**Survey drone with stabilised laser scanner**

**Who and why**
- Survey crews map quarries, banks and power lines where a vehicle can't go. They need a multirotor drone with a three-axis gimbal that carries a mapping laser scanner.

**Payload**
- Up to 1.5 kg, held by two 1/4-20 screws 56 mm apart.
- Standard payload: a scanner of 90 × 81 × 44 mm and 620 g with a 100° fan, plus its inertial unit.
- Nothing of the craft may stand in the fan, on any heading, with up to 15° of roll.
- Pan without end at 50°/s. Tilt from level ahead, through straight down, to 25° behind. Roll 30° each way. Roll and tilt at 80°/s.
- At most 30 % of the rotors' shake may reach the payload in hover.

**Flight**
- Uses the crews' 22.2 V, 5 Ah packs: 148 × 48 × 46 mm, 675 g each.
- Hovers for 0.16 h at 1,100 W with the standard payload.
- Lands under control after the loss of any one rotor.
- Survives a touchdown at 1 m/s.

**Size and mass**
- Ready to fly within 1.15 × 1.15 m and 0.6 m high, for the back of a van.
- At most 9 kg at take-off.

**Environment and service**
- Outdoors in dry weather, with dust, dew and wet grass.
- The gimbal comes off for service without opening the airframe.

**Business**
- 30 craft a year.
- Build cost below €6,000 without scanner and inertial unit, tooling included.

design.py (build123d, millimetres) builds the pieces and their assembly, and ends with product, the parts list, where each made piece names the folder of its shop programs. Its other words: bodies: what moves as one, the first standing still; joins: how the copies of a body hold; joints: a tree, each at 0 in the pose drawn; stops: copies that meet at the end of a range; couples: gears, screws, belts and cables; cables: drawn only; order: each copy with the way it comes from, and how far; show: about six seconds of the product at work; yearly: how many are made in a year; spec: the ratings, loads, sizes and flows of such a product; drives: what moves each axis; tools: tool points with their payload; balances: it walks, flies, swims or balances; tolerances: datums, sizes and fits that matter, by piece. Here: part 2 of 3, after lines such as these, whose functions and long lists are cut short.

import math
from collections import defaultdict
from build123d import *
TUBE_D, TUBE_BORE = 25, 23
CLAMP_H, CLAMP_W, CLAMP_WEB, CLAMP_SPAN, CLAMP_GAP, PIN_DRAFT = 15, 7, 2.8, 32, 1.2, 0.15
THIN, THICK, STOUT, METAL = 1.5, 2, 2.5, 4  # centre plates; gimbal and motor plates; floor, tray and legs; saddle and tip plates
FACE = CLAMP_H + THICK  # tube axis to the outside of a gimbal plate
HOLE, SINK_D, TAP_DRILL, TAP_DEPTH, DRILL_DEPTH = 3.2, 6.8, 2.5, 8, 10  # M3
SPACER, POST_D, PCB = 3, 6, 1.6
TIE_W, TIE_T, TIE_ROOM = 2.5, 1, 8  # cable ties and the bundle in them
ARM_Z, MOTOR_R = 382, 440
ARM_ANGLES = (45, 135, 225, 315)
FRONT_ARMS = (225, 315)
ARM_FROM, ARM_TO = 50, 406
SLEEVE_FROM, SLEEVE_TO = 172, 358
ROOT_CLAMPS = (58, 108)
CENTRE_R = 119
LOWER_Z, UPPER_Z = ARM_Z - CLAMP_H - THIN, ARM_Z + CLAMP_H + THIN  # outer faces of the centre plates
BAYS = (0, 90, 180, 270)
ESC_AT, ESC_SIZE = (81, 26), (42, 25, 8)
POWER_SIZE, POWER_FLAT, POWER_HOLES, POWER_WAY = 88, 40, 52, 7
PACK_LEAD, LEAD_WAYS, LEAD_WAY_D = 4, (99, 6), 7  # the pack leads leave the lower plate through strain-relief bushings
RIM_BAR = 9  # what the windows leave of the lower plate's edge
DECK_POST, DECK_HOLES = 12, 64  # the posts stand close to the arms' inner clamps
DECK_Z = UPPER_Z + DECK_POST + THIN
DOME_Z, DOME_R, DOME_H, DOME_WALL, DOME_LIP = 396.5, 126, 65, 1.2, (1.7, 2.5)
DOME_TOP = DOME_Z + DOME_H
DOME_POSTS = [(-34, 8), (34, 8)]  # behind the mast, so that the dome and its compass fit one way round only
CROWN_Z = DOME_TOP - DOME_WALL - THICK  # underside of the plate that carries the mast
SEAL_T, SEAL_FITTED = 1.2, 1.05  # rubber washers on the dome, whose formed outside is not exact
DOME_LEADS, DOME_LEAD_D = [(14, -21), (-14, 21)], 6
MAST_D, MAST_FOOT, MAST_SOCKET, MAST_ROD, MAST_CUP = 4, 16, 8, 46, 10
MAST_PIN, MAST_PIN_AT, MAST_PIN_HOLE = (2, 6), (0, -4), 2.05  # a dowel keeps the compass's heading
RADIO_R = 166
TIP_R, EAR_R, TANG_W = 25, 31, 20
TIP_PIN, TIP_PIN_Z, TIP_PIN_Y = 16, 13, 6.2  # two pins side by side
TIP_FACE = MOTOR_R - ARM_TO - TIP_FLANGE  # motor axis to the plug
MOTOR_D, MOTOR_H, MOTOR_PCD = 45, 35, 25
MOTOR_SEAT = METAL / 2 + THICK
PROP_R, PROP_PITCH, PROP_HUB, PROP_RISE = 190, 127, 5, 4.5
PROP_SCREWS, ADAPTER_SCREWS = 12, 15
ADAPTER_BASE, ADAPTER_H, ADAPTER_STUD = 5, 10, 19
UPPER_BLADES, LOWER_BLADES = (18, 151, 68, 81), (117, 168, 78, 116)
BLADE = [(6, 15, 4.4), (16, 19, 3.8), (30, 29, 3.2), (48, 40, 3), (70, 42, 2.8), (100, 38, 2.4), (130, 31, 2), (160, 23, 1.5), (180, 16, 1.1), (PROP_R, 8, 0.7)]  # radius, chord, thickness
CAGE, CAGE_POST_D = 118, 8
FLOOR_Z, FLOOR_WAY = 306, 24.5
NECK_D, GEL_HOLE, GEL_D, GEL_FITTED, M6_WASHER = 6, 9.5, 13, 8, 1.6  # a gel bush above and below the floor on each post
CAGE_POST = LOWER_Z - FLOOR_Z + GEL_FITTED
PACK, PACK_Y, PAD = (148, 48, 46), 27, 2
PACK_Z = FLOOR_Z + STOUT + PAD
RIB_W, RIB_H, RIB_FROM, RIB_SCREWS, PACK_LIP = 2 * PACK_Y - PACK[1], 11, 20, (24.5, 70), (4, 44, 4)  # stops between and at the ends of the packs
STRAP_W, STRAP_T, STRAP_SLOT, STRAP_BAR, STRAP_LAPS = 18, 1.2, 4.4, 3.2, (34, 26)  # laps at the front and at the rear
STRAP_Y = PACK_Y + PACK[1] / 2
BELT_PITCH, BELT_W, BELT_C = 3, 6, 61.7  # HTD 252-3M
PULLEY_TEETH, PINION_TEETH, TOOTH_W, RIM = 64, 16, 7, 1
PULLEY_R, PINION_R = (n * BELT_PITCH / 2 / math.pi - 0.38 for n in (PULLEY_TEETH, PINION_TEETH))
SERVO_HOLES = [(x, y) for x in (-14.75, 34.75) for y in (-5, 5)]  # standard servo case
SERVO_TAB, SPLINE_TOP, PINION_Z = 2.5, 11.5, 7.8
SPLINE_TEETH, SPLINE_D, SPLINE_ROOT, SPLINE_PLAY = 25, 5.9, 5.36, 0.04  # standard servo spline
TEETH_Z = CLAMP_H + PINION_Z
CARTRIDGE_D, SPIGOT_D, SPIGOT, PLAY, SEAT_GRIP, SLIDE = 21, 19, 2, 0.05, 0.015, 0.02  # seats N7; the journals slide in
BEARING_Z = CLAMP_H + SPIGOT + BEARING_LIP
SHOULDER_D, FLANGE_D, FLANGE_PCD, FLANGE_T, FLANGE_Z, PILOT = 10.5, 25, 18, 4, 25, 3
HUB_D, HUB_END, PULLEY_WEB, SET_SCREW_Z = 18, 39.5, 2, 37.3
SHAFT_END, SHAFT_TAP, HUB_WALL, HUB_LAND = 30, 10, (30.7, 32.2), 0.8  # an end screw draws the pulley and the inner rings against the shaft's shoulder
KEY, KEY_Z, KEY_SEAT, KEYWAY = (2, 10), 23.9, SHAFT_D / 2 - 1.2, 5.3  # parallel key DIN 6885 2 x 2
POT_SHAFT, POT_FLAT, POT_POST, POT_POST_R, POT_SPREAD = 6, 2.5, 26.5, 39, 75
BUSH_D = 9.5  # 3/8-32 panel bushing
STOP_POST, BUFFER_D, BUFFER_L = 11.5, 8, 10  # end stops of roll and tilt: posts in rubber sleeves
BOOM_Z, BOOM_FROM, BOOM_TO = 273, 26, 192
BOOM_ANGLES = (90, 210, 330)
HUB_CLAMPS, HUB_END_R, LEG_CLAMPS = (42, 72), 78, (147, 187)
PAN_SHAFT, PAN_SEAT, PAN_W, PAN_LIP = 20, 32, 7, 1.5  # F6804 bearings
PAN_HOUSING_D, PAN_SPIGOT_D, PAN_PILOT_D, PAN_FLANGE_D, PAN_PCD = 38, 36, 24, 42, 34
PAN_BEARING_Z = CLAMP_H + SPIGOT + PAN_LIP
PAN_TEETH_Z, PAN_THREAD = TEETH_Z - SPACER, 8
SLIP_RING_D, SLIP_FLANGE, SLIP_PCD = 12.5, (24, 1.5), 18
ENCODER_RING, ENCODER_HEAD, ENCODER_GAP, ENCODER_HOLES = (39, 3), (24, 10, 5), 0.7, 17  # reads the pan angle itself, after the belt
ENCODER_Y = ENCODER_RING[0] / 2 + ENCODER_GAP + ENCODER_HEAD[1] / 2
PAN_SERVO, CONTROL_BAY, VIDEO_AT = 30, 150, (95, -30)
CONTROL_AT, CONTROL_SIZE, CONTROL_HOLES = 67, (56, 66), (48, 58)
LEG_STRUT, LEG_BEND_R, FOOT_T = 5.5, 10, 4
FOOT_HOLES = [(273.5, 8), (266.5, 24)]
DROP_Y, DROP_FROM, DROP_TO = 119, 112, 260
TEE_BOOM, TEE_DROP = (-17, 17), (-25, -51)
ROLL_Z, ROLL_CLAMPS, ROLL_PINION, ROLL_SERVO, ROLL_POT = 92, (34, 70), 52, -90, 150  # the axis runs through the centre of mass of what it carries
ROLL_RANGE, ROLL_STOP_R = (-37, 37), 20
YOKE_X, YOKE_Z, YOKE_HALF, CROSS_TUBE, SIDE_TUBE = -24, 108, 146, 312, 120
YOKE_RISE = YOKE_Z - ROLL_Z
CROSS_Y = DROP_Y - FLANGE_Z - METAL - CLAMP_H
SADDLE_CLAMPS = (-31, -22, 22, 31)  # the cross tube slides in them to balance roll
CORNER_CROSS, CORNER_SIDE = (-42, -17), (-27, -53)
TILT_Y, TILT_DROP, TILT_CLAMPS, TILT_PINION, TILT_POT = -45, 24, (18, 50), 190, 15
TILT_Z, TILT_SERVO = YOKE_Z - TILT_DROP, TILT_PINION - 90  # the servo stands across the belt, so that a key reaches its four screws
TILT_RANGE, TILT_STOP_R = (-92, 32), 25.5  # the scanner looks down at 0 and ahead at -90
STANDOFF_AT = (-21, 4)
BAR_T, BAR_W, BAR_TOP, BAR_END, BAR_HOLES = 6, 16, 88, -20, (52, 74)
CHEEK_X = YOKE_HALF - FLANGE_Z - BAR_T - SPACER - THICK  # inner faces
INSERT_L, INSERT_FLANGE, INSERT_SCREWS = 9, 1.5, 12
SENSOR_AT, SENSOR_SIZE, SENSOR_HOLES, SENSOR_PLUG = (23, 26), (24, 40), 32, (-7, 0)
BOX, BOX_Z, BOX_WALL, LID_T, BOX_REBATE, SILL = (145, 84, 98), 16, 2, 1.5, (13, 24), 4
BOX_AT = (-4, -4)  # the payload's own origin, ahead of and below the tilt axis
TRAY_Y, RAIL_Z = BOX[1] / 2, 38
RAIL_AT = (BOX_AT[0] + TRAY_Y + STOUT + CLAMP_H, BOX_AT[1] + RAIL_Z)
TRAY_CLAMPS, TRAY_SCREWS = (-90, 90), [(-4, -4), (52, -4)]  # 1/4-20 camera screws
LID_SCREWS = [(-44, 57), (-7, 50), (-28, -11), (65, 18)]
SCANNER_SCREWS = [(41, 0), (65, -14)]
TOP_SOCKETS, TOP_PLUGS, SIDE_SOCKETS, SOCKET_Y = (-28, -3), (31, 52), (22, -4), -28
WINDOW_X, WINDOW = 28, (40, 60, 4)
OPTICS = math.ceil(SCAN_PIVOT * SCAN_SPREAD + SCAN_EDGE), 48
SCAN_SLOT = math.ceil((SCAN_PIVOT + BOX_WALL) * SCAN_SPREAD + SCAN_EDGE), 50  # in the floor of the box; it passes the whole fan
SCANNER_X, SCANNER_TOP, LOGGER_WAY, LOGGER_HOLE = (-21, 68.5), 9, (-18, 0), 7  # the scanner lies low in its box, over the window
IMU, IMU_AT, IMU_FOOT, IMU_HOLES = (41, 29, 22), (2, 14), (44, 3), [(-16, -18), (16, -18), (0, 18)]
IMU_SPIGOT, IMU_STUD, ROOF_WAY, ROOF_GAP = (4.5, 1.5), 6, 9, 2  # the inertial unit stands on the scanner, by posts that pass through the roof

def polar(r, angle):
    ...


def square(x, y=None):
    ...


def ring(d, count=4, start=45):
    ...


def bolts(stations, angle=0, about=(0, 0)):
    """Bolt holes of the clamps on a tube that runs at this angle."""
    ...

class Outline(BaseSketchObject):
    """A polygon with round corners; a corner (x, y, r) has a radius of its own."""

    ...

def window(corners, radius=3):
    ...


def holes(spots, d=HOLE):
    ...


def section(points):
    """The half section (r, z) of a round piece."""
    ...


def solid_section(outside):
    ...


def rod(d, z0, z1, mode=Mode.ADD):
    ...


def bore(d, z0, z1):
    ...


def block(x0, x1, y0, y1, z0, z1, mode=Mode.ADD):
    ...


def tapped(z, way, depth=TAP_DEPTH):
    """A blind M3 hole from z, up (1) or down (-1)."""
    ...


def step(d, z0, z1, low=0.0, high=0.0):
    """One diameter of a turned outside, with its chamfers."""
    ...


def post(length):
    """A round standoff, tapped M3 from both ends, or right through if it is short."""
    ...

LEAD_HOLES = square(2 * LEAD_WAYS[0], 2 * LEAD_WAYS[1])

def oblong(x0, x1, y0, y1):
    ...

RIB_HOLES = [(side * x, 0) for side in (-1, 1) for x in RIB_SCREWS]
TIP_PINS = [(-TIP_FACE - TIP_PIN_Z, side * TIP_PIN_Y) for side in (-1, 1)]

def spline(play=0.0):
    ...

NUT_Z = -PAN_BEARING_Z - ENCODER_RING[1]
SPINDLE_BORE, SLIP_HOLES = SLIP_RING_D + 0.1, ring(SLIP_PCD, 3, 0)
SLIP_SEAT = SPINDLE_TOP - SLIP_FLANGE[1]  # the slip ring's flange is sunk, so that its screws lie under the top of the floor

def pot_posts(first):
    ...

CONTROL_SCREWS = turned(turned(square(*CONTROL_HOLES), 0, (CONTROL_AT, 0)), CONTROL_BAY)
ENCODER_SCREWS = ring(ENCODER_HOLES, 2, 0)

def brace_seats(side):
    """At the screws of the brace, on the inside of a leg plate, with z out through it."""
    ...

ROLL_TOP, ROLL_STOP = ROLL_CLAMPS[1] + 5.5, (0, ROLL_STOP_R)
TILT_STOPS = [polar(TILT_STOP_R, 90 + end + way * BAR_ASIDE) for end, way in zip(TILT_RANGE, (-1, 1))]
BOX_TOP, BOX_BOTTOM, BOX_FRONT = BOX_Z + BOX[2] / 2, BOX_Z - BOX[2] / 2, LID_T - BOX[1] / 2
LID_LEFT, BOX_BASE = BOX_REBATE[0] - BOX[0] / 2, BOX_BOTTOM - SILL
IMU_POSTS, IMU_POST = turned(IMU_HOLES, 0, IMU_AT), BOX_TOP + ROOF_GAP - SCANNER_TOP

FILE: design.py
def make_payload_housing():
    x, y, w = BOX[0] / 2, BOX[1] / 2, BOX_WALL
    with BuildPart() as p:
        block(-x, x, BOX_FRONT, y, BOX_BASE, BOX_TOP)
        block(-x, LID_LEFT, -y, BOX_REBATE[1] - y, BOX_BASE, BOX_TOP, Mode.SUBTRACT)
        fillet(p.edges().filter_by(Axis.Y), 4)
        block(LID_LEFT + w, x - w, -y, y - w, BOX_BASE + w, BOX_TOP - w, Mode.SUBTRACT)
        block(w - x, 0, BOX_REBATE[1] - y + w, y - w, BOX_BASE + w, BOX_TOP - w, Mode.SUBTRACT)
        block(LID_LEFT + 4, x - 4, -y, BOX_FRONT, BOX_BASE + 0.5, BOX_BOTTOM - 0.3)  # the sill under the lid
        for a, z in LID_SCREWS:  # bosses with brass inserts, each on a web from the roof or the floor
            block(a - 5.5, a + 5.5, BOX_FRONT, BOX_FRONT + 8, z - 4.5, z + 4.5)
            block(a - 5.5, a + 5.5, BOX_FRONT, BOX_FRONT + 3, *sorted((z, BOX_TOP - w if z > BOX_Z else BOX_BASE + w)))
        with Locations(Plane.XZ):
            with Locations(*LID_SCREWS):
                bore(4, -BOX_FRONT, -BOX_FRONT - 6.5)
            with Locations(*TRAY_SCREWS):
                bore(6.6, -y, w - y)
        with Locations(*[(a, SOCKET_Y) for a in TOP_SOCKETS + TOP_PLUGS]):
            bore(BUSH_D + 0.3, BOX_TOP - w, BOX_TOP)
        with Locations(*IMU_POSTS):
            bore(ROOF_WAY, BOX_TOP - w, BOX_TOP)
        with Locations(*[Location((LID_LEFT, SOCKET_Y, z), (0, 90, 0)) for z in SIDE_SOCKETS]):
            bore(BUSH_D + 0.3, 0, w)
        with Locations(Location((x, *LOGGER_WAY), (0, 90, 0))):
            bore(LOGGER_HOLE, -w, 0)
        with Locations((WINDOW_X, 0, BOX_BASE)):
            Box(*SCAN_SLOT, 2 * w, mode=Mode.SUBTRACT)
    return p.part


IMU_POST_OUTSIDE = step(3, -IMU_STUD, -1.5, 0.4) + step(2.3, -1.5, 0) + step(POST_D, 0, IMU_POST) + step(IMU_SPIGOT[0] - PLAY, IMU_POST, IMU_POST + IMU_SPIGOT[1], high=0.2)


def make_sensor_post():
    """Screwed into the scanner; its spigot locates the inertial unit."""
    with BuildPart() as p:
        revolve(solid_section(IMU_POST_OUTSIDE), Axis.Z)
        tapped(IMU_POST + IMU_SPIGOT[1], -1)
    return p.part


def make_payload_lid():
    with BuildPart() as p:
        with BuildSketch():
            Outline([(LID_LEFT, BOX_BOTTOM), (BOX[0] / 2, BOX_BOTTOM), (BOX[0] / 2, BOX_TOP), (LID_LEFT, BOX_TOP)], 4)
            holes(LID_SCREWS + SCANNER_SCREWS, 3.4)
        extrude(amount=LID_T)
    return p.part


def make_scanner_window():
    with BuildPart() as p:
        with BuildSketch():
            Outline(square(*WINDOW[:2]), 3)
        extrude(amount=WINDOW[2])
    return p.part


# ================================================================ bought parts
def socket_screw(outside, key, depth):
    recess = Pos(0, 0, outside[-1][1]) * RegularPolygon(key / 2, 6, major_radius=False)
    with BuildPart() as p:
        revolve(solid_section(outside), Axis.Z)
        extrude(recess, amount=-depth, mode=Mode.SUBTRACT)
    return p.part


def cap_screw(length):
    return socket_screw(step(3, -length, 0, 0.35) + step(5.5, 0, 3, high=0.25), 2.5, 1.6)


def button_screw(length):
    return socket_screw(step(3, -length, 0, 0.35) + [(2.85, 0), (2.85, 0.3), (2.3, 1.1), (1.3, 1.65)], 2, 1)


def countersunk_screw(length):
    return socket_screw(step(3, -length, -1.86, 0.35) + [(3.36, 0)], 2, 1.2)


def make_tapping_screw():
    with BuildPart() as p:
        revolve(solid_section(step(2.9, -9.5, 0, 1.1) + step(5.5, 0, 2.4, high=0.9)), Axis.Z)
        with Locations(*[Location((0, 0, 2.4), (0, 0, a)) for a in (0, 90)]):
            Box(3, 0.7, 3, mode=Mode.SUBTRACT)
    return p.part


def pin(d, length):
    with BuildPart() as p:
        revolve(solid_section(step(d, 0, length, d / 10, d / 10)), Axis.Z)
    return p.part


def make_key():
    with BuildPart() as p:
        with BuildSketch(Plane.YZ):
            SlotOverall(KEY[1], KEY[0], rotation=90)
        extrude(amount=KEY[0])
    return p.part


def nut(d, across, height, collar=0.0):
    with BuildPart() as p:
        with BuildSketch():
            RegularPolygon(across / 2, 6, major_radius=False)
        extrude(amount=height)
        if collar:
            rod(0.92 * across, height, height + collar)
        Hole(d / 2)
    return p.part


def sleeve(d, inside, z0, z1):
    with BuildPart() as p:
        rod(d, z0, z1)
        Hole(inside / 2)
    return p.part


def carbon_tube(length):
    return sleeve(TUBE_D, TUBE_BORE, 0, length)


def lathed(points):
    with BuildPart() as p:
        revolve(section(points), Axis.Z)
    return p.part


def unit_case(x, y, z, radius=2):
    with BuildPart() as p:
        Box(x, y, z, align=(Align.CENTER, Align.CENTER, Align.MIN))
        fillet(p.edges().filter_by(Axis.Z), radius)
        chamfer(p.edges().group_by(Axis.Z)[-1], 0.8)
    return p.part


def flanged_race(d, inside, width, lip_d, lip):
    """The outer ring of a flanged bearing; z = 0 is the face of its flange."""
    return lathed([(inside / 2, -width), (d / 2, -width), (d / 2, -lip), (lip_d / 2, -lip), (lip_d / 2, 0), (d / 2 - 0.8, 0), (d / 2 - 0.8, -0.3), (inside / 2, -0.3)])


def grommet(d, groove, inside, panel, lip):
    return lathed([(inside / 2, -lip), (d / 2, -lip), (d / 2, 0), (groove / 2, 0), (groove / 2, panel), (d / 2, panel), (d / 2 - 0.5, panel + lip), (inside / 2, panel + lip)])


def make_lead_bushing():
    """Its barb snaps through the plate, and its bore pinches the lead."""
    r, way = PACK_LEAD / 2, LEAD_WAY_D / 2
    return lathed([(r, -2.5), (way - 0.3, -2.5), (way + 0.5, 0), (way, 0), (way, THIN), (way + 1.5, THIN), (way + 1.5, THIN + 2), (r, THIN + 2)])


def make_isolator():
    """10 long when free, drawn as its post squeezes it; the collar stands in the floor."""
    top = GEL_FITTED + 0.2
    with BuildPart() as p:
        with BuildSketch(Plane.XZ):
            with BuildLine():
                Polyline((5.5, top), (NECK_D / 2, top), (NECK_D / 2, -1.2), (GEL_HOLE / 2, -1.2), (GEL_HOLE / 2, 0), (5.5, 0))
                ThreePointArc((5.5, 0), (GEL_D / 2, top / 2), (5.5, top))
            make_face()
        revolve(axis=Axis.Z)
    return p.part


MOTOR_LEAD = (-24, 0, 3.8)


def make_motor_base():
    with BuildPart() as p:
        rod(MOTOR_D, 0, 8)
        bore(MOTOR_D - 3, 4.5, 8)
        with Locations(*[Rot(0, 0, a + b) * Pos(MOTOR_D / 2, 0, 5) for a in ARM_ANGLES for b in (-9, 9)]):
            Box(8, 3, 6, mode=Mode.SUBTRACT)  # cooling slots
        rod(13, 0, 26)  # bearing tube
        for z in (0, 22):  # shields of the two ball bearings
            bore(10, z + 4 * (z > 0), z + 0.3 + 3.4 * (z > 0))
        Hole(4.1 / 2)
        with Locations(*ring(MOTOR_PCD)):
            bore(3, 0, 4.5)
        with Locations(Location(MOTOR_LEAD, (0, 90, 0))):
            rod(7, 0, 3)
    return p.part


def make_motor_stator():
    with BuildPart() as p:
        rod(22, 11, 25)
        with BuildSketch(Plane.XY.offset(11)):
            with PolarLocations(15, 18):
                Rectangle(9, 2)  # teeth
            with PolarLocations(19.2, 18):
                Rectangle(1.2, 5.2)  # pole shoes
        extrude(amount=14)
        with BuildSketch(Plane.XY.offset(9)):
            with PolarLocations(0, 18):
                Polygon((11.5, -1.6), (18.2, -2.7), (18.2, 2.7), (11.5, 1.6))  # coils
        extrude(amount=18)
        Hole(13 / 2)
    return p.part


def make_motor_bell():
    r = MOTOR_D / 2
    with BuildPart() as p:
        revolve(section([(0, -1), (3.5, -1), (3.5, -0.1), (2, -0.1), (2, 28), (10, 28), (10, 31), (r - 2.3, 27.6), (r - 2.3, 8.5), (r, 8.5), (r, 28.5), (r - 1.5, 30),
                         (10.5, MOTOR_H), (2, MOTOR_H), (2, MOTOR_H + 4), (0, MOTOR_H + 4)]), Axis.Z)
        with BuildSketch(Plane.XY.offset(27)):
            with PolarLocations(0, 6, 30):
                Outline([(11.5, -3.5), (18.6, -7), (18.6, 7), (11.5, 3.5)], 2)  # between the spokes
        extrude(amount=MOTOR_H, mode=Mode.SUBTRACT)
        with Locations(*ring(PROP_SCREWS, 2, 0), *ring(ADAPTER_SCREWS, 2, 90)):
            bore(3, MOTOR_H - 6, MOTOR_H)
    return p.part


def propeller(hand):
    """Two twisted blades that lift toward +z: hand 1 turns anticlockwise seen from above, hand -1 clockwise."""
    sections = []
    for radius, chord, thickness in BLADE:
        pitch = min(math.atan(PROP_PITCH / (2 * math.pi * radius)), math.radians(0.7 * (radius - BLADE[0][0])))
        grown = min(1, (radius - BLADE[0][0]) / 40)
        camber, height = 0.05 * chord * grown, PROP_HUB / 2 + PROP_RISE * grown**2
        spot = lambda u, v: (radius, hand * (u * math.cos(pitch) - v * math.sin(pitch)), height + u * math.sin(pitch) + v * math.cos(pitch))
        skins = [[spot(chord * (0.45 - t), 4 * camber * t * (1 - t) + side * thickness * 1.29 * math.sqrt(t) * (1 - t)) for t in (0, 0.04, 0.2, 0.45, 0.75, 1)] for side in (1, -1)]
        sections.append(Face(Wire([Edge.make_spline(skin, parameters=list(range(6))) for skin in skins])))
    with BuildPart() as p:
        blade = loft(sections)
        add(blade.rotate(Axis.Z, 180))
        rod(20, 0, PROP_HUB)
        Hole(2 if hand > 0 else 3)
        if hand > 0:
            with Locations(*ring(PROP_SCREWS, 2, 0)):
                Hole(HOLE / 2)
    return p.part


def make_speed_controller():
    x, y, z = ESC_SIZE
    with BuildPart() as p:
        Box(x, y, z, align=(Align.CENTER, Align.CENTER, Align.MIN))
        fillet(p.edges().filter_by(Axis.X), 2)
        with Locations(*[Location((x / 2, side * 4.5, z / 2 + 0.5), (0, 90, 0)) for side in (-1, 1)]):
            rod(7, 0, 10)  # capacitors
    return p.part


def make_pack():
    with BuildPart() as p:
        Box(*PACK, align=(Align.CENTER, Align.CENTER, Align.MIN))
        fillet(p.edges(), 3)
    return p.part


def make_strap():
    """Each end goes down round a bar of the floor and back up: sewn at the rear, and pulled tight and closed on the open front by its tab."""
    top, outer = PACK_Z + PACK[2] - FLOOR_Z, STRAP_Y + STRAP_T
    back, lap = outer + STRAP_BAR, STRAP_LAPS[0]
    with BuildPart() as p:
        with BuildSketch(Plane.YZ):
            Outline([(outer, 0, 0.01), (outer, top + STRAP_T), (-outer, top + STRAP_T), (-outer, 0, 0.01)], 3 + STRAP_T)
            window([(STRAP_Y, -5), (STRAP_Y, top), (-STRAP_Y, top), (-STRAP_Y, -5)], 3)
            for side, end in zip((-1, 1), STRAP_LAPS):
                corners = [(STRAP_Y, end, 0.1), (STRAP_Y, -STRAP_T), (back + STRAP_T, -STRAP_T), (back + STRAP_T, 4), (outer + STRAP_T, 15), (outer + STRAP_T, end, 0.1)]
                Outline([(side * y, *more) for y, *more in corners], STRAP_T)
                window([(side * y, z) for y, z in ((outer, 0), (back, 0), (back, 3.8), (outer, 14.8))], 0.05)
            Outline([(-outer, lap - 2), (-outer - STRAP_T, lap - 2), (-outer - STRAP_T - 4, lap + 10), (-outer - 4, lap + 10)], 0.1)
        extrude(amount=STRAP_W / 2, both=True)
    return p.part


def make_battery_plug():
    with BuildPart() as p:
        Box(14, 20, 8)
        chamfer(p.edges().filter_by(Axis.Y), 1.5)
    return p.part


def make_balance_plug():
    with BuildPart() as p:
        Box(8, 20, 5)
        block(-4, 2, -8, 8, 2.5, 3.2)
    return p.part


def make_gps():
    with BuildPart() as p:
        revolve(solid_section([(27, 0), (29, 1.5), (29, 6), (27.5, 8.5), (23, 11), (12, 12.5)]), Axis.Z)
        with Locations(Location((0, 0, 4.5), (90, 0, 0))):
            rod(6, 20, 32)  # strain relief
    return p.part


def make_video_transmitter():
    with BuildPart() as p:
        block(-23, 23, -6, 6, 0, 20)
        for z in range(3, 18, 3):
            block(-19, 19, -6, -4, z, z + 1.5, Mode.SUBTRACT)  # cooling fins
        with Locations(Location((0, 0, 6), (0, 90, 0))):
            rod(6, -30, -23)
    return p.part


def make_servo_case():
    with BuildPart() as p:
        block(-10, 30, -10, 10, -29, 6)
        fillet(p.edges().filter_by(Axis.Z), 2)
        block(-18, 38, -9, 9, -SERVO_TAB, 0)
        rod(12, 6, 7.5)
        bore(SPLINE_D + 0.1, 3, 7.5)
        with Locations(*SERVO_HOLES):
            Hole(HOLE / 2)
    return p.part


def make_servo_output():
    with BuildPart() as p:
        rod(SPLINE_D, 3.1, PINION_Z - 0.3)
        with BuildSketch(Plane.XY.offset(SPLINE_TOP)):
            Polygon(*spline(), align=None)
        extrude(amount=PINION_Z - 0.3 - SPLINE_TOP)
        bore(3, SPLINE_TOP - 6, SPLINE_TOP)
    return p.part


def band(big_r, small_r, centres, thickness):
    """A loop round two circles, the larger at the origin and the smaller on +x."""
    lean = math.degrees(math.acos((big_r - small_r) / centres))
    with BuildSketch() as s:
        for more, mode in ((thickness, Mode.ADD), (0.02, Mode.SUBTRACT)):
            big, small = polar(big_r + more, lean), polar(small_r + more, lean)
            with BuildLine():
                ThreePointArc(big, (-big_r - more, 0), (big[0], -big[1]))
                Line((big[0], -big[1]), (centres + small[0], -small[1]))
                ThreePointArc((centres + small[0], -small[1]), (centres + small_r + more, 0), (centres + small[0], small[1]))
                Line((centres + small[0], small[1]), big)
            make_face(mode=mode)
    return s.sketch


def make_belt():  # its back only, without the teeth
    loop = band(PULLEY_R, PINION_R, BELT_C, 1.2)
    with BuildPart() as p:
        extrude(loop, amount=BELT_W)
    return p.part


def cable_tie(d):
    """Round a tube or post and the cables on its +x side."""
    loop = band(d / 2, TIE_ROOM / 2, (d + TIE_ROOM) / 2, TIE_T)
    with BuildPart() as p:
        extrude(loop, amount=TIE_W / 2, both=True)
        block(d / 2 + TIE_ROOM + 0.3, d / 2 + TIE_ROOM + 4, -2, 2, -2, 2)  # head
    return p.part


def make_lead_tie():
    """Round the edge of the lower plate and a lead that lies on it; z is along the edge."""
    inside = (-RIM_BAR - 0.5, 0.1, 0, THIN + 8)
    with BuildPart() as p:
        with BuildSketch():
            Outline(oblong(*[v + TIE_T * way for v, way in zip(inside, (-1, 1, -1, 1))]), TIE_T + 0.1)
            window(oblong(*inside), 0.1)
        extrude(amount=TIE_W / 2, both=True)
        block(-3, 1, inside[3], inside[3] + 3.5, -2, 2)  # head
        block(-1, 0, inside[3], inside[3] + 11, -TIE_W / 2, TIE_W / 2)  # tail
    return p.part


def make_slip_ring_case():
    r, (d, t) = SLIP_RING_D / 2, SLIP_FLANGE
    with BuildPart() as p:
        revolve(section([(2.6, -20), (r, -20), (r, 0), (d / 2, 0), (d / 2, t), (0, t), (0, -2), (4.1, -2), (4.1, -18), (2.6, -18)]), Axis.Z)
        with Locations(*SLIP_HOLES):
            Hole(HOLE / 2)
    return p.part


def make_encoder_ring():
    d, t = ENCODER_RING
    return lathed([(PAN_SHAFT / 2, 0), (PAN_PILOT_D / 2, 0), (PAN_PILOT_D / 2, 0.7), (d / 2, 0.7), (d / 2, t), (PAN_SHAFT / 2, t)])


def make_encoder_head():
    case = unit_case(*ENCODER_HEAD)
    with BuildPart() as p:
        add(case)
        with Locations(*ENCODER_SCREWS):
            Hole(3 / 2)
    return p.part


def make_potentiometer_case():
    with BuildPart() as p:
        revolve(solid_section(step(BUSH_D, -5.5, 0) + step(22, 0, 15, high=0.8)), Axis.Z)
        bore(POT_SHAFT + 0.1, -5.5, 2)
    return p.part


def make_potentiometer_shaft():
    with BuildPart() as p:
        rod(POT_SHAFT, -10, 1.9)
        block(POT_FLAT, 4, -4, 4, -10, -6, Mode.SUBTRACT)
    return p.part


def make_ring_nut():
    with BuildPart() as p:
        revolve(section([(10, 0), (11.8, 0), (11.8, 0.5), (16, 2), (16, 6), (10, 6)]), Axis.Z)
        with PolarLocations(16, 4):
            Box(4, 4, 14, mode=Mode.SUBTRACT)
    return p.part


def make_scanner():
    with BuildPart() as p:
        block(*SCANNER_X, BOX_FRONT, BOX[1] / 2 - BOX_WALL, BOX_BASE + BOX_WALL + 1, SCANNER_TOP)
        chamfer(p.edges().filter_by(Axis.Y), 2)
        block(WINDOW_X - OPTICS[0] / 2, WINDOW_X + OPTICS[0] / 2, -OPTICS[1] / 2, OPTICS[1] / 2, BOX_BASE + BOX_WALL, SCANNER_TOP)  # optics
        with Locations(*IMU_POSTS):
            bore(3, SCANNER_TOP - TAP_DEPTH, SCANNER_TOP)
        with Locations(Plane.XZ):
            with Locations(*SCANNER_SCREWS):
                bore(3, -BOX_FRONT, -BOX_FRONT - 8)
            with Locations(*TRAY_SCREWS):
                bore(6.35, BOX_WALL - BOX[1] / 2, 12 - BOX[1] / 2)
    return p.part


def make_inertial_unit():
    case = unit_case(*IMU)
    with BuildPart() as p:
        with BuildSketch():
            Outline(square(IMU[0], IMU_FOOT[0]), 2)
        extrude(amount=IMU_FOOT[1])
        add(case)
        with Locations(*IMU_HOLES):
            Hole(HOLE / 2)
            bore(IMU_SPIGOT[0], 0, IMU_SPIGOT[1] + 0.2)
    return p.part


def make_panel_socket():
    with BuildPart() as p:
        revolve(solid_section(step(BUSH_D, -6, 0) + step(14, 0, 12, high=1) + step(9, 12, 27, high=1)), Axis.Z)
    return p.part


def make_data_plug():
    with BuildPart() as p:
        Box(16, 14, 28, align=(Align.CENTER, Align.CENTER, Align.MIN))
        fillet(p.edges().filter_by(Axis.Z), 3)
        rod(BUSH_D, -6, 0)
    return p.part


# ================================================================ where everything goes, and in which order
places, bodies, joins = defaultdict(list), defaultdict(list, airframe=[]), []
UP, DOWN, FLIP = (0, 0, 1), (0, 0, -1), Rot(180, 0, 0)
ALONG_X = Rot(0, 90, 0)  # lays a tube along x


def heading(at, way=UP):
    return [round(v, 5) for v in (at * Pos(*way)).position - at.position]


def point(at, x=0, y=0, z=0):
    return [round(v, 2) for v in (at * Pos(x, y, z)).position]


def spread(at, spots, z=0, turn=Location()):
    return [at * Pos(x, y, z) * turn for x, y in spots]


def put(piece, body, at):
    places[piece].append(at)
    bodies[body].append(f"{piece}-{len(places[piece])}")
    return bodies[body][-1]


def join(a, b, how):
    joins.append([a, b, how])


class Bench:
    """A sub-assembly: its steps in order. Each piece comes in along its own z unless a way is given."""

    def __init__(self, name, body):
        self.name, self.body, self.steps = name, body, []

    def bring(self, copies, at, way=UP, travel=60):
        self.steps.append({"put": copies, "from": heading(at, way), "travel": travel})
        return copies

    def fit(self, piece, *ats, way=UP, travel=60):
        copies = self.bring([put(piece, self.body, at) for at in ats], ats[0], way, travel)
        return copies if len(ats) > 1 else copies[0]

    def unit(self, at, parts, way=UP, travel=60):
        return self.bring([put(piece, body, at) for piece, body in parts], at, way, travel)

    def wind(self, piece, at, how="wound"):
        self.steps.append({"put": [put(piece, self.body, at)], "in_place": how})
        return self.steps[-1]["put"][0]

    def take(self, other, at, way=UP, travel=80):
        self.steps.append({"group": other.name, "steps": other.steps})
        self.bring(["@" + other.name], at, way, travel)

    def by_way_of(self, *path):
        """The last pieces come in round a corner; the moves lead from their place outward."""
        self.steps[-1] = {"put": self.steps[-1]["put"], "path": [[round(v, 2) for v in move] for move in path]}

    def bolt(self, screw, at, spots, top, bottom):
        """Screws from the top, lock nuts from the bottom."""
        self.fit(screw, *spread(at, spots, top))
        self.fit("Lock nut", *spread(at, spots, bottom, FLIP))

    def tube(self, piece, at, length, stations, caps=()):
        """A tube along z of at. Its collars are slid on from the near end; then the caps go in at the ends named, 0 or 1."""
        tube = self.fit(piece, at)
        self.collars(tube, at, length, stations)
        for end in caps:
            join(self.fit("Tube cap", at * (Pos(0, 0, length) if end else FLIP)), tube, "glue")
        return tube

    def collars(self, tube, at, length, stations):
        for collar in self.bring([put("Tube clamp", self.body, station) for station in stations], at, DOWN, length):
            join(collar, tube, "clamp")

    def clamp_bolts(self, stations, top=THICK, bottom=THICK):
        self.fit("Clamp bolt", *[b for at in stations for b in spread(at, bolts([0]), CLAMP_H + top)])
        self.fit("Lock nut", *[b for at in stations for b in spread(at, bolts([0]), -CLAMP_H - bottom, FLIP)], travel=40)

    def stops(self, *ats):
        """Posts on a plate, z away from it, each screwed from behind and sleeved in rubber."""
        buffers = []
        for at in ats:
            post = self.fit("Stop post", at)
            self.fit("Screw M3x8, thread lock", at * FLIP * Pos(0, 0, THICK))
            buffers.append(self.fit("Stop buffer", at * Pos(0, 0, STOP_POST - BUFFER_L)))
            join(buffers[-1], post, "press")
        return buffers

    def tie(self, at, on, piece="Cable tie"):
        join(self.wind(piece, at, "tied"), on, "tie")

    def stick(self, piece, at, on):
        join(copy := self.fit(piece, at), on, "glue")
        return copy

    def bearings(self, name, at, z, seat, inner_body):
        """A flanged bearing from each end of the housing, and the spacer between them."""
        for turn in (FLIP, Location()):
            outer, _ = self.unit(at * turn * Pos(0, 0, z), [(name + " outer ring", self.body), (name + " inner ring", inner_body)])
            join(outer, seat, "press")
            if turn is FLIP:
                self.bring([put(name + " spacer", inner_body, at)], at)


WORLD = Location()
joints, couples, drives, buffers = [], [], [], {}


def hinge(name, on, moves, at, **more):
    joints.append({"name": name, "type": "hinge", "on": on, "moves": moves, "at": point(at), "axis": heading(at), **more})


# ---- arms and rotors
def motor_on_plate(name, at, blades):
    """at: the motor's seat, z toward its propeller."""
    bench = Bench(name + " motor", "airframe")
    bench.fit("Motor plate", at * Pos(0, 0, -THICK))
    base, stator, bell = put("Motor base", "airframe", at), put("Motor stator", "airframe", at), put("Motor bell", name, at * Rot(0, 0, blades))
    bench.bring([base, stator, bell], at)
    bench.fit("Screw M3x6, thread lock", *spread(at, ring(MOTOR_PCD), -THICK, FLIP))
    hinge(name, "airframe", name, Pos(at.position))
    drives.append({"joint": name, "by": [base, bell], "rated": 0.3, "peak": 0.45, "speed": 45000})
    return bench


def arm_assembly(k):
    axis = Rot(0, 0, ARM_ANGLES[k]) * Pos(0, 0, ARM_Z)
    tip, plug_at = axis * Pos(MOTOR_R, 0, 0), axis * Pos(MOTOR_R - TIP_FACE, 0, 0) * ALONG_X
    bench = Bench(f"arm {k + 1}", "airframe")
    plate = bench.fit("Tip plate", tip * Pos(0, 0, -METAL / 2))
    plug = bench.fit("Tip plug", plug_at, way=DOWN)
    join(plate, plug, "glue")
    for pin in bench.fit("Tip pin", *spread(tip, TIP_PINS, -TIP_PIN / 2)):
        join(pin, plug, "press")
    tube = bench.fit("Arm tube", root := axis * Pos(ARM_FROM, 0, 0) * ALONG_X, way=DOWN)
    join(tube, plug, "glue")
    if ARM_ANGLES[k] in FRONT_ARMS:
        join(bench.fit("Arm sleeve", axis * Pos(SLEEVE_FROM, 0, 0) * ALONG_X, way=DOWN, travel=SLEEVE_TO), tube, "crimp")  # shrunk on by heat
    bench.collars(tube, root, RADIO_R, [axis * Pos(r, 0, 0) for r in ROOT_CLAMPS] + [axis * Pos(RADIO_R, 0, 0)] * (k == 0 or k in FUSE_ARMS))
    seats = tip * Pos(0, 0, MOTOR_SEAT), tip * FLIP * Pos(0, 0, MOTOR_SEAT)
    bench.take(motor_on_plate(f"upper rotor {k + 1}", seats[0], UPPER_BLADES[k] - ARM_ANGLES[k]), seats[0])
    bench.take(motor_on_plate(f"lower rotor {k + 1}", seats[1], ARM_ANGLES[k] - LOWER_BLADES[k]), seats[1])
    bench.bolt("Bolt M3x14", tip, ring(2 * EAR_R), MOTOR_SEAT, -MOTOR_SEAT)
    return bench


def fit_propellers(bench, k):
    upper, lower = (places["Motor bell"][2 * k + n] * Pos(0, 0, MOTOR_H) for n in (0, 1))
    bench.body = f"upper rotor {k + 1}"
    bench.fit("Upper propeller", upper)
    bench.fit("Propeller cap", upper * Pos(0, 0, PROP_HUB))
    bench.fit("Propeller screw, thread lock", *spread(upper, ring(PROP_SCREWS, 2, 0), PROP_HUB + THICK))
    bench.body = f"lower rotor {k + 1}"
    bench.fit("Propeller adapter", lower)
    bench.fit("Bolt M3x10, thread lock", *spread(lower, ring(ADAPTER_SCREWS, 2, 90), ADAPTER_BASE))
    seat = lower * Pos(0, 0, ADAPTER_H + PROP_HUB)
    bench.fit("Lower propeller", seat * FLIP, way=DOWN)
    bench.fit("Propeller washer", seat)
    bench.fit("Propeller nut", seat * Pos(0, 0, M6_WASHER))


# ---- belt drives
def fit_servo(bench, name, at, plate_top, spacers=False):
    """at: the servo's axis at the top of its lugs, x along its case."""
    if spacers:
        bench.fit("Spacer", *spread(at, SERVO_HOLES), way=DOWN)
    kind = "Pan servo" if spacers else "Servo"
    case, output = bench.unit(at, [(kind + " case", bench.body), (kind + " output", name + " pinion")], way=DOWN)
    bench.bolt("Screw M3x14" if spacers else "Screw M3x10", at, SERVO_HOLES, plate_top, -SERVO_TAB)
    body, bench.body = bench.body, name + " pinion"
    pinion = bench.fit("Pinion", at * Pos(0, 0, PINION_Z))
    bench.fit("Screw M3x8, thread lock", at * Pos(0, 0, PINION_Z + TOOTH_W + RIM))
    bench.body = body
    hinge(name + " pinion", body, name + " pinion", at)
    drives.append({"joint": name, "by": [case, output], "rated": 1.2, "peak": 3, "speed": 60 if spacers else 100})
    return pinion


def fit_belt(bench, name, at, angle, teeth_z, pinion, pulley):
    # The endless belt is rolled onto its wheels; that of pan is hung round the spindle before this enters its bearings
    belt = bench.wind("Belt", at * Rot(0, 0, angle) * Pos(0, 0, teeth_z + (TOOTH_W - BELT_W) / 2))
    couples.append({"follows": name + " pinion", "drive": name, "between": [pinion, pulley], "belt": belt})


def drive_plate(name, body, piece, at, pinion_angle, servo_angle, pot_angle):
    """The outer plate of a roll or tilt housing, with its servo and bracket posts."""
    bench = Bench(name + " drive plate", body)
    bench.fit(piece, at * Pos(0, 0, CLAMP_H))
    pinion = fit_servo(bench, name, at * Pos(*polar(BELT_C, pinion_angle), CLAMP_H) * Rot(0, 0, servo_angle), THICK)
    bench.fit("Bracket post", *spread(at, pot_posts(pot_angle), FACE))
    bench.fit("Screw M3x8, thread lock", *spread(at, pot_posts(pot_angle), CLAMP_H, FLIP))
    return bench, pinion


def finish_drive(bench, name, at, key, child, pinion, pinion_angle, pot_angle):
    """Pulley, belt and potentiometer, on a shaft that is in its bearings; the key lies along x of key, the set screw opposite."""
    body, bench.body, flat = bench.body, child, key * Rot(0, 0, 180)
    bench.fit("Key", key * Pos(KEY_SEAT, 0, KEY_Z), way=(1, 0, 0), travel=10)
    pulley = bench.fit("Pulley", key * Pos(0, 0, TEETH_Z))
    bench.fit("Bolt M3x10, thread lock", key * Pos(0, 0, HUB_WALL[1]))
    bench.body = body
    fit_belt(bench, name, at, pinion_angle, TEETH_Z, pinion, pulley)
    pot, top = Bench(name + " potentiometer", body), FACE + POT_POST
    pot.fit("Potentiometer bracket", at * Rot(0, 0, pot_angle) * Pos(0, 0, top))
    pot.unit(flat * Pos(0, 0, top + THICK), [("Potentiometer case", body), ("Potentiometer shaft", child)])
    pot.fit("Panel nut", at * Pos(0, 0, top) * FLIP)
    bench.take(pot, at, travel=25)
    bench.fit("Screw M3x8, thread lock", *spread(at, pot_posts(pot_angle), top + THICK), travel=15)
    bench.body = child
    bench.fit("Set screw, thread lock", flat * Pos(POT_FLAT + 5, 0, SET_SCREW_Z) * ALONG_X, travel=30)
    bench.body = body


def fit_shaft(bench, piece, at, body):
    bench.bring([put(piece, body, at)], at, DOWN, 70)


# ---- cradle and payload
CRADLE = Pos(YOKE_X, TILT_Y, TILT_Z)
PAYLOAD = CRADLE * Pos(0, *BOX_AT)

SIDEWAYS = Plane.YZ.location  # x to the rear, y up, z to the right
FRONTWAYS = Plane.XZ.location  # x to the right, y up, z to the front
ROLL = Pos(0, DROP_Y, ROLL_Z) * Plane((0, 0, 0), (-1, 0, 0), (0, 1, 0)).location  # x to the left, y up, z to the rear
ROLL_KEY = ROLL * Rot(0, 0, 180)
DROP_TIE = Pos(0, DROP_Y, 200) * Rot(0, 0, -90) * FLIP
CROSS_TIES = [Pos(x, CROSS_Y, YOKE_Z) * SIDEWAYS * Rot(0, 0, 90) for x in (-76, 0, 55)]
POST_TIE = CRADLE * Pos(-YOKE_HALF, 0, 0) * SIDEWAYS * Pos(*STANDOFF_AT, 0) * Rot(0, 0, 215)


def payload_assembly():
    bench, front = Bench("payload", "cradle"), PAYLOAD * FRONTWAYS
    box = bench.fit("Payload housing", PAYLOAD)
    for insert in bench.fit("Brass insert", *spread(front, LID_SCREWS, -BOX_FRONT)):
        join(insert, box, "press")  # knurled and melted in
    top, side = PAYLOAD * Pos(0, SOCKET_Y, BOX_TOP), PAYLOAD * Pos(LID_LEFT, SOCKET_Y, 0) * Rot(0, -90, 0)
    for piece, at, spots in (("Panel socket", top, TOP_SOCKETS), ("Data plug", top, TOP_PLUGS), ("Panel socket", side, SIDE_SOCKETS)):
        bench.fit(piece, *spread(at, [(s, 0) for s in spots]))
        bench.fit("Panel nut", *spread(at, [(s, 0) for s in spots], -BOX_WALL, FLIP))
        bench.by_way_of(*([(0, 0, -5), (0, 10, 0), (0, 0, -23)] if at is top else [(8, 0, 0)]), (0, -50, 0))
    bench.fit("Wall grommet", PAYLOAD * Pos(BOX[0] / 2 - BOX_WALL, *LOGGER_WAY) * ALONG_X)
    bench.fit("Roof grommet", *spread(PAYLOAD, IMU_POSTS, BOX_TOP - BOX_WALL))
    bench.stick("Scanner window", PAYLOAD * Pos(WINDOW_X, 0, BOX_BASE) * FLIP, box)
    bench.fit("Laser scanner", PAYLOAD)
    bench.by_way_of((0, 0, SILL - BOX_WALL + 0.5), (0, -100, 0))
    bench.fit("Sensor post", *spread(PAYLOAD, IMU_POSTS, SCANNER_TOP), travel=80)  # with thread lock; the screw in its top turns it tight
    bench.fit("Inertial unit", PAYLOAD * Pos(*IMU_AT, SCANNER_TOP + IMU_POST))
    bench.fit("Screw M3x8, thread lock", *spread(PAYLOAD, IMU_POSTS, SCANNER_TOP + IMU_POST + IMU_FOOT[1]))
    bench.fit("Payload lid", front * Pos(0, 0, -BOX_FRONT))
    bench.fit("Screw M3x6, thread lock", *spread(front, LID_SCREWS + SCANNER_SCREWS, BOX[1] / 2))
    return bench


def cradle_assembly():
    """The glue of the inserts sets while both cheeks lie on the bench, which clocks them alike."""
    bench, rail = Bench("cradle", "cradle"), CRADLE * Pos(0, *RAIL_AT)
    stations = [rail * FRONTWAYS * Pos(x, 0, 0) * FLIP for x in TRAY_CLAMPS]
    tube = bench.tube("Payload tube", rail * Pos(INSERT_FLANGE - CHEEK_X, 0, 0) * ALONG_X, 2 * CHEEK_X, stations)
    for side in (1, -1):
        end = rail * SIDEWAYS * Rot(0, 90 - 90 * side, 0) * Pos(0, 0, CHEEK_X)
        join(bench.fit("Tube insert", end * Pos(0, 0, -INSERT_FLANGE)), tube, "glue")
        bench.fit("Cheek", CRADLE * SIDEWAYS * Pos(0, 0, side * (CHEEK_X + THICK / 2) - THICK / 2), way=(0, 0, side))
        bench.fit("Screw M3x8, thread lock", *spread(end, ring(INSERT_SCREWS, 2, 90), THICK))
    gyro = CRADLE * SIDEWAYS * Pos(*SENSOR_AT, -CHEEK_X)
    bench.fit("Spacer", *spread(gyro, ring(SENSOR_HOLES, 2, 90)))
    bench.fit("Gyro board", gyro * Pos(0, 0, SPACER))
    bench.bolt("Screw M3x12", gyro, ring(SENSOR_HOLES, 2, 90), SPACER + PCB, -THICK)
    bench.fit("Tray", PAYLOAD * FRONTWAYS * Pos(0, 0, -TRAY_Y - STOUT))
    bench.clamp_bolts(stations, 0, STOUT)  # heads to the rear, which comes nearest the ground
    return bench


# ---- yoke
def corner(side):
    """Where a side tube meets the cross tube, and the collars on each."""
    at = Pos(YOKE_X + side * YOKE_HALF, CROSS_Y, YOKE_Z)
    return at, [at * Pos(side * x, 0, 0) for x in CORNER_CROSS], [at * Rot(0, 0, 90) * Pos(y, 0, 0) for y in CORNER_SIDE]


def side_assembly(side):
    """A side tube with its tilt housing: driven on the right, idle on the left."""
    name, at = "right side" if side > 0 else "left side", CRADLE * Pos(side * YOKE_HALF, 0, 0) * SIDEWAYS
    bench, boom, stations = Bench(name, "yoke"), Bench(name + " tube", "yoke"), [at * Pos(x, TILT_DROP, 0) for x in TILT_CLAMPS]
    bench.fit("Pivot plate", at * Pos(0, 0, -FACE))
    if side > 0:
        buffers["tilt"] = bench.stops(*spread(at, TILT_STOPS, -FACE, FLIP))
    seat = bench.fit("Bearing cartridge", at)
    standoff = bench.fit("Standoff", at * Pos(*STANDOFF_AT, -CLAMP_H))
    if side < 0:
        bench.tie(POST_TIE, standoff, "Small cable tie")
    bench.fit("Screw M3x8, thread lock", at * Pos(*STANDOFF_AT, -FACE) * FLIP)
    boom.tube("Side tube", at * Pos(CROSS_Y - TILT_Y - TUBE_D / 2 - 1 - SIDE_TUBE, TILT_DROP, 0) * ALONG_X, SIDE_TUBE, stations + corner(side)[2], caps=[0])
    bench.take(boom, at)
    if side > 0:
        plate, pinion = drive_plate("tilt", "yoke", "Tilt drive plate", at, TILT_PINION, TILT_SERVO, TILT_POT)
        bench.take(plate, at)
    else:
        bench.fit("Pivot plate", at * Pos(0, 0, CLAMP_H))
    bench.fit("Screw M3x8, thread lock", at * Pos(*STANDOFF_AT, FACE))
    bench.clamp_bolts(stations)
    bench.bearings("Gimbal bearing", at, BEARING_Z, seat, "cradle")
    outward = at * Rot(0, 90 - 90 * side, 0)
    if side > 0:
        fit_shaft(bench, "Drive shaft", key := at * Rot(0, 0, 90), "cradle")
        finish_drive(bench, "tilt", at, key, "cradle", pinion, TILT_PINION, TILT_POT)
        bench.body = "cradle"
    else:
        fit_shaft(bench, "Idle shaft", outward, "cradle")
        bench.body = "cradle"
        bench.fit("Shaft washer", outward * Pos(0, 0, BEARING_Z))
        bench.fit("Screw M3x8, thread lock", outward * Pos(0, 0, BEARING_Z + 0.8))
    bar, spots = outward * Pos(0, 0, -FLANGE_Z - BAR_T), [(0, z) for z in BAR_HOLES]
    bench.fit("Tilt bar", bar, way=DOWN)
    bench.fit("Screw M3x10, thread lock", *spread(bar, ring(FLANGE_PCD), 0, FLIP))
    bench.fit("Balance screw", *spread(bar, spots, BAR_T - 0.04))
    bench.fit("Spacer", *spread(bar, spots, 0, FLIP))
    return bench, spread(bar, spots, -SPACER - THICK, FLIP)


def cross_assembly():
    """The cross tube on its saddle and the roll shaft."""
    bench, tube, saddle = Bench("cross member", "yoke"), Bench("cross tube", "yoke"), ROLL * Pos(0, 0, -FLANGE_Z - METAL)
    fit_shaft(bench, "Drive shaft", ROLL_KEY, "yoke")
    bench.fit("Saddle", saddle, way=DOWN)
    bench.fit("Screw M3x8, thread lock", *spread(saddle, ring(FLANGE_PCD), 0, FLIP))
    stations = spread(saddle, [(x, YOKE_RISE) for x in SADDLE_CLAMPS], -CLAMP_H, FLIP)
    cross = tube.tube("Cross tube", Pos(YOKE_X - CROSS_TUBE / 2, CROSS_Y, YOKE_Z) * ALONG_X, CROSS_TUBE, stations + corner(1)[1] + corner(-1)[1], caps=[0, 1])
    for at in CROSS_TIES:
        tube.tie(at, cross)
    bench.take(tube, saddle, DOWN)
    bench.fit("Bolt M3x35, thread lock", *[b for at in stations for b in spread(at, bolts([0]), CLAMP_H)])
    return bench


def yoke_assembly():
    """Both sides are bolted to the cradle first. It holds the two tilt shafts in line while the corner collars are tightened, last of all."""
    bench = Bench("yoke", "cradle")
    bench.take(cradle_assembly(), WORLD)
    for side in (1, -1):
        arm, nuts = side_assembly(side)
        bench.take(arm, WORLD, (side, 0, 0))
        bench.fit("Lock nut", *nuts, travel=20)
    bench.body = "yoke"
    bench.take(cross_assembly(), WORLD, (0, 1, 0))
    for side in (1, -1):
        at, on_cross, on_side = corner(side)
        for way in (-1, 1):
            bench.fit("Corner plate", at * Pos(0, 0, way * (CLAMP_H + THICK / 2)) * Rot(0, 90 - 90 * side, 0) * Pos(0, 0, -THICK / 2), way=(0, 0, way * side))
        bench.clamp_bolts(on_cross + on_side)
    return bench


# ---- carrier
HUB = Pos(0, 0, BOOM_Z)
TEE = Pos(0, DROP_Y, BOOM_Z) * SIDEWAYS
TEE_ON_BOOM, TEE_ON_DROP = [TEE * Pos(y, 0, 0) for y in TEE_BOOM], [TEE * Rot(0, 0, 90) * Pos(z, 0, 0) for z in TEE_DROP]
ENCODER = HUB * Pos(0, ENCODER_Y, -FACE) * FLIP


def roll_assembly():
    bench, drop = Bench("roll housing", "carrier"), Bench("drop tube", "carrier")
    stations = [ROLL * Rot(0, 0, 90) * Pos(z, 0, 0) for z in ROLL_CLAMPS]
    plate = bench.fit("Roll plate", ROLL * Pos(0, 0, -FACE))
    buffers["roll"] = 2 * bench.stops(ROLL * Pos(*ROLL_STOP, -FACE) * FLIP)
    bench.stick("Gimbal regulator", ROLL * Pos(37, 92, -CLAMP_H), plate)
    seat = bench.fit("Roll cartridge", ROLL)
    drop.tie(DROP_TIE, drop.tube("Drop tube", Pos(0, DROP_Y, DROP_FROM), DROP_TO - DROP_FROM, stations + TEE_ON_DROP))
    bench.take(drop, ROLL)
    plate, pinion = drive_plate("roll", "carrier", "Roll drive plate", ROLL, ROLL_PINION, ROLL_SERVO, ROLL_POT)
    bench.take(plate, ROLL)
    bench.clamp_bolts([at * FLIP for at in stations])  # heads to the front, where the tips of the saddle's bolts swing past
    bench.bearings("Roll bearing", ROLL, BEARING_Z, seat, "yoke")
    return bench, pinion


def leg_stations(angle):
    return [Rot(0, 0, angle) * FRONTWAYS * Pos(r, BOOM_Z, 0) for r in LEG_CLAMPS]


def fit_leg(bench, angle):
    at = Rot(0, 0, angle)
    side, brace = at * FRONTWAYS, Bench(f"leg spacer at {angle}", "carrier")
    seats = [[at * seat for seat in brace_seats(way)] for way in (1, -1)]
    spacer = brace.fit("Leg spacer", at)
    for pair in seats:
        for insert in brace.fit("Brass insert", *pair):
            join(insert, spacer, "press")  # knurled and melted in
    bench.fit("Left leg plate", at, way=(0, 1, 0))
    bench.fit("Foot", side * Pos(0, 0, -FOOT_T / 2))
    bench.take(brace, side)
    bench.fit("Right leg plate", at, way=(0, -1, 0))
    bench.clamp_bolts(leg_stations(angle), STOUT, STOUT)
    bench.bolt("Screw M3x14", side, FOOT_HOLES, FOOT_T / 2 + STOUT, -FOOT_T / 2 - STOUT)
    for pair in seats:
        bench.fit("Screw M3x6, thread lock", *[seat * Pos(0, 0, STOUT) for seat in pair], travel=20)


def gimbal_assembly():
    bench = Bench("gimbal", "carrier")
    lower = bench.fit("Lower hub plate", HUB * Pos(0, 0, -FACE))
    bench.fit("Encoder head", ENCODER)
    bench.fit("Screw M3x6, thread lock", *spread(ENCODER, ENCODER_SCREWS, -THICK, FLIP))
    bench.fit("Spacer", *spread(HUB, CONTROL_SCREWS, -CLAMP_H))
    bench.fit("Gimbal board", CONTROL)
    bench.bolt("Screw M3x12", HUB, CONTROL_SCREWS, SPACER + PCB - CLAMP_H, -FACE)
    bench.stick("Video transmitter", VIDEO, lower)
    seat, stations = bench.fit("Pan housing", HUB), []
    for a in BOOM_ANGLES:
        boom, axis = Bench(f"boom at {a}", "carrier"), HUB * Rot(0, 0, a)
        stations += (inner := [axis * Pos(r, 0, 0) for r in HUB_CLAMPS])
        boom.tube("Leg boom", axis * Pos(BOOM_FROM, 0, 0) * ALONG_X, BOOM_TO - BOOM_FROM, inner + TEE_ON_BOOM * (a == BOOM_ANGLES[0]) + leg_stations(a), caps=[1])
        bench.take(boom, WORLD)
    upper = Bench("pan drive plate", "carrier")
    upper.fit("Upper hub plate", HUB * Pos(0, 0, CLAMP_H))
    pan_pinion = fit_servo(upper, "pan", PAN_DRIVE, SPACER + THICK, spacers=True)
    bench.take(upper, HUB)
    bench.clamp_bolts(stations)
    bench.bearings("Pan bearing", HUB, PAN_BEARING_Z, seat, "airframe")

    bench.fit("Tee plate", TEE * Pos(0, 0, -FACE), way=DOWN)
    roll, roll_pinion = roll_assembly()
    bench.take(roll, TEE, travel=160)
    bench.fit("Tee plate", TEE * Pos(0, 0, CLAMP_H))
    bench.clamp_bolts(TEE_ON_BOOM + TEE_ON_DROP)
    bench.take(yoke_assembly(), WORLD, (0, -1, 0), 300)
    finish_drive(bench, "roll", ROLL, ROLL_KEY, "yoke", roll_pinion, ROLL_PINION, ROLL_POT)
    for angle in BOOM_ANGLES:
        fit_leg(bench, angle)
    return bench, pan_pinion


CONTROL = HUB * Rot(0, 0, CONTROL_BAY) * Pos(CONTROL_AT, 0, SPACER - CLAMP_H)
VIDEO = HUB * Rot(0, 0, BOOM_ANGLES[2]) * Pos(*VIDEO_AT, -CLAMP_H)
PAN_DRIVE = HUB * Rot(0, 0, PAN_SERVO) * Pos(BELT_C, 0, CLAMP_H - SPACER)
POWER = Pos(0, 0, LOWER_Z + THIN + SPACER)
RADIO = Rot(0, 0, ARM_ANGLES[0]) * Pos(RADIO_R, 0, ARM_Z)
MAST = Pos(0, 0, CROWN_Z + THICK)
GPS = MAST * Pos(0, 0, MAST_FOOT + MAST_ROD + MAST_CUP - 2 * MAST_SOCKET + 1)
LEAD_TIE = Pos(0, -CENTRE_R, LOWER_Z) * Plane((0, 0, 0), (0, -1, 0), (-1, 0, 0)).location

PACK_PLUGS = Pos(-174, -10, 316), Pos(178, 10, 324)
PACK_FUSE, FUSE_ARMS = (60, 13, 12), (1, 3)  # on shelves like the radio's, but under their arms
PACK_FUSES = [Rot(0, 0, ARM_ANGLES[k]) * Pos(RADIO_R, 0, ARM_Z) * FLIP for k in FUSE_ARMS]
BALANCE_PLUGS = Pos(-126, -16, 327), Pos(112, 18, 310)
SPARE_PLUG = Pos(-108, 110, 158) * Rot(0, 30, 0) * Rot(90, 0, 0)
GIMBAL_PLUG = Pos(53, 0, LOWER_Z + THIN)
VIDEO_PLUG = Pos(19, -45, 232) * Rot(0, 30, 0)


def floor_assembly():
    bench, top = Bench("battery floor", "airframe"), Pos(0, 0, FLOOR_Z + STOUT)
    plate = bench.fit("Battery floor", Pos(0, 0, FLOOR_Z))
    bench.fit("Pack stop", top, top * Rot(0, 0, 180))
    bench.fit("Tapping screw", *spread(WORLD, RIB_HOLES, FLOOR_Z, FLIP))
    bench.fit("Pan spindle", HUB, way=DOWN)
    pulley = bench.fit("Pan pulley", HUB * Pos(0, 0, PAN_TEETH_Z), way=DOWN)
    bench.fit("Countersunk screw, thread lock", *spread(top, ring(PAN_PCD), -0.04))
    bench.unit(HUB * Pos(0, 0, SLIP_SEAT), [("Slip ring case", "airframe"), ("Slip ring rotor", "carrier")])
    bench.fit("Screw M3x6, thread lock", *spread(WORLD, SLIP_HOLES, FLOOR_Z))
    bench.stick("Battery pad", top, plate)
    return bench, pulley


def airframe_assembly():
    """Built on the bench, open from both sides. In service it parts from the gimbal at one plug and the four screws under the posts, each turned clear of the hub."""
    bench, top_of_plate = Bench("airframe", "airframe"), LOWER_Z + THIN
    lower = bench.fit("Lower plate", Pos(0, 0, LOWER_Z))
    bench.fit("Lead bushing", *spread(WORLD, LEAD_HOLES, LOWER_Z))
    bench.fit("Spacer", *spread(WORLD, square(POWER_HOLES), top_of_plate))
    bench.fit("Power board", POWER)
    bench.bolt("Screw M3x12", POWER * FLIP, square(POWER_HOLES), SPACER + THIN, -PCB)
    for esc in bench.fit("Speed controller", *[Rot(0, 0, a) * Pos(ESC_AT[0], side * ESC_AT[1], top_of_plate) for a in BAYS for side in (-1, 1)]):
        join(esc, lower, "glue")  # foam tape
    bench.stick("Gimbal plug", GIMBAL_PLUG, lower)
    bench.tie(LEAD_TIE, lower, "White cable tie")
    bench.fit("Cage post", *spread(WORLD, square(CAGE), LOWER_Z - CAGE_POST), way=DOWN)
    bench.fit("Screw M3x8, thread lock", *spread(WORLD, square(CAGE), top_of_plate))

    for k in range(len(ARM_ANGLES)):
        bench.take(arm_assembly(k), WORLD)
    top = Bench("upper plate", "airframe")
    top.fit("Upper plate", Pos(0, 0, UPPER_Z - THIN))
    top.fit("Deck post", *spread(WORLD, square(DECK_HOLES), UPPER_Z))
    top.fit("Dome post", *spread(WORLD, DOME_POSTS, UPPER_Z))
    top.fit("Screw M3x6, thread lock", *spread(WORLD, square(DECK_HOLES) + DOME_POSTS, UPPER_Z - THIN, FLIP))
    bench.take(top, WORLD)
    bench.clamp_bolts([Rot(0, 0, a) * Pos(r, 0, ARM_Z) * FLIP for a in ARM_ANGLES for r in ROOT_CLAMPS], THIN, THIN)  # heads down, so that no tip points at the packs

    deck = bench.fit("Deck", Pos(0, 0, DECK_Z - THIN))
    bench.fit("Screw M3x6, thread lock", *spread(WORLD, square(DECK_HOLES), DECK_Z))
    for piece, y in (("Flight computer", 0), ("Receiver", 54), ("Regulator", -54)):
        bench.stick(piece, Pos(0, y, DECK_Z), deck)
    shelf = bench.fit("Radio plate", RADIO * Pos(0, 0, CLAMP_H))
    bench.clamp_bolts([RADIO], THICK, 0)
    bench.stick("Telemetry radio", RADIO * Pos(0, 0, FACE), shelf)
    for at in PACK_FUSES:
        shelf = bench.fit("Radio plate", at * Pos(0, 0, CLAMP_H))
        bench.clamp_bolts([at], THICK, 0)
        bench.stick("Pack fuse", at * Pos(0, 0, FACE), shelf)  # foam tape

    bench.fit("Post washer", *spread(WORLD, square(CAGE), FLOOR_Z + STOUT + GEL_FITTED), way=DOWN)
    bench.fit("Isolator", *spread(WORLD, square(CAGE), FLOOR_Z + STOUT), way=DOWN)
    floor, pulley = floor_assembly()
    bench.take(floor, WORLD, DOWN)
    bench.fit("Isolator", *spread(WORLD, square(CAGE), FLOOR_Z, FLIP))
    bench.fit("Catch washer", *spread(WORLD, square(CAGE), LOWER_Z - CAGE_POST, FLIP))
    bench.fit("Screw M3x8, thread lock", *spread(WORLD, square(CAGE), LOWER_Z - CAGE_POST - 1, FLIP))
    return bench, pulley


def dome_assembly():
    bench = Bench("dome", "airframe")
    shell = bench.fit("Dome", Pos(0, 0, DOME_Z))
    bench.fit("Lead grommet", *spread(WORLD, DOME_LEADS, DOME_TOP - DOME_WALL))
    join(bench.fit("Crown plate", Pos(0, 0, CROWN_Z), way=DOWN), shell, "glue")
    foot = bench.fit("Mast foot", MAST)
    bench.fit("Mast pin", Pos(*MAST_PIN_AT, CROWN_Z), way=DOWN)
    bench.fit("Shaft washer", Pos(0, 0, CROWN_Z) * FLIP)
    bench.fit("Screw M3x10", Pos(0, 0, CROWN_Z - 0.8) * FLIP)  # its thread is set in epoxy, as thread lock crazes ASA
    mast = bench.stick("Mast rod", MAST * Pos(0, 0, MAST_FOOT - MAST_SOCKET), foot)
    bench.stick("GPS puck", GPS, bench.stick("Mast cup", GPS * Pos(0, 0, -MAST_CUP), mast))
    return bench


def craft_assembly():
    bench = Bench("craft", "airframe")
    (gimbal, pinion), (airframe, pulley) = gimbal_assembly(), airframe_assembly()
    bench.take(gimbal, WORLD)
    bench.take(airframe, WORLD, travel=120)
    bench.fit("Encoder ring", HUB * FLIP * Pos(0, 0, PAN_BEARING_Z), travel=30)
    bench.fit("Ring nut", HUB * FLIP * Pos(0, 0, -NUT_Z), travel=30)
    bench.body = "carrier"
    fit_belt(bench, "pan", HUB, PAN_SERVO, PAN_TEETH_Z, pinion, pulley)
    bench.bring([put("Battery plug", "carrier", SPARE_PLUG)], WORLD, (-1, 0, 0), 200)
    bench.bring([put("Video plug", "carrier", VIDEO_PLUG)], WORLD, (0, -1, 0), 100)

    bench.take(payload_assembly(), WORLD, (0, -1, 0), 200)
    bench.body = "cradle"
    bench.fit("Camera screw", *spread(PAYLOAD * FRONTWAYS, TRAY_SCREWS, -TRAY_Y - STOUT, FLIP), travel=15)
    bench.body = "airframe"
    packs = bench.fit("Battery pack", *spread(WORLD, [(0, -PACK_Y), (0, PACK_Y)], PACK_Z))
    bench.by_way_of((0, 0, PACK_LIP[2] + 0.5), (220, 0, 0))
    strap = bench.wind("Battery strap", Pos(0, 0, FLOOR_Z), "threaded")
    for pack in packs:
        join(strap, pack, "tie")

    bench.take(dome_assembly(), WORLD)
    bench.fit("Rubber washer", *spread(WORLD, DOME_POSTS, DOME_TOP + SEAL_FITTED), travel=20)
    bench.fit("Thumb screw", *spread(WORLD, DOME_POSTS, DOME_TOP + SEAL_FITTED), travel=20)
    for k in range(len(ARM_ANGLES)):
        fit_propellers(bench, k)
    bench.body = "airframe"
    for side, at, lead in zip((-1, 1), PACK_PLUGS, BALANCE_PLUGS):  # last, so that no motor is live while hands are at the propellers
        bench.fit("Battery plug", at, way=(side, 0, 0))
        bench.fit("Balance plug", lead, way=(side, 0, 0))
    return bench


order = craft_assembly().steps
hinge("pan", "airframe", "carrier", HUB)
# The gimbal board's program ends roll and tilt two degrees short of their stops.
hinge("roll", "carrier", "yoke", ROLL, range=list(ROLL_RANGE))
hinge("tilt", "yoke", "cradle", CRADLE * SIDEWAYS, range=list(TILT_RANGE))
stops = [{"joint": name, "at": end, "between": [piece, buffer]} for name, piece, ends in (("roll", "Saddle-1", ROLL_RANGE), ("tilt", "Tilt bar-1", TILT_RANGE)) for end, buffer in zip(ends, buffers[name])]
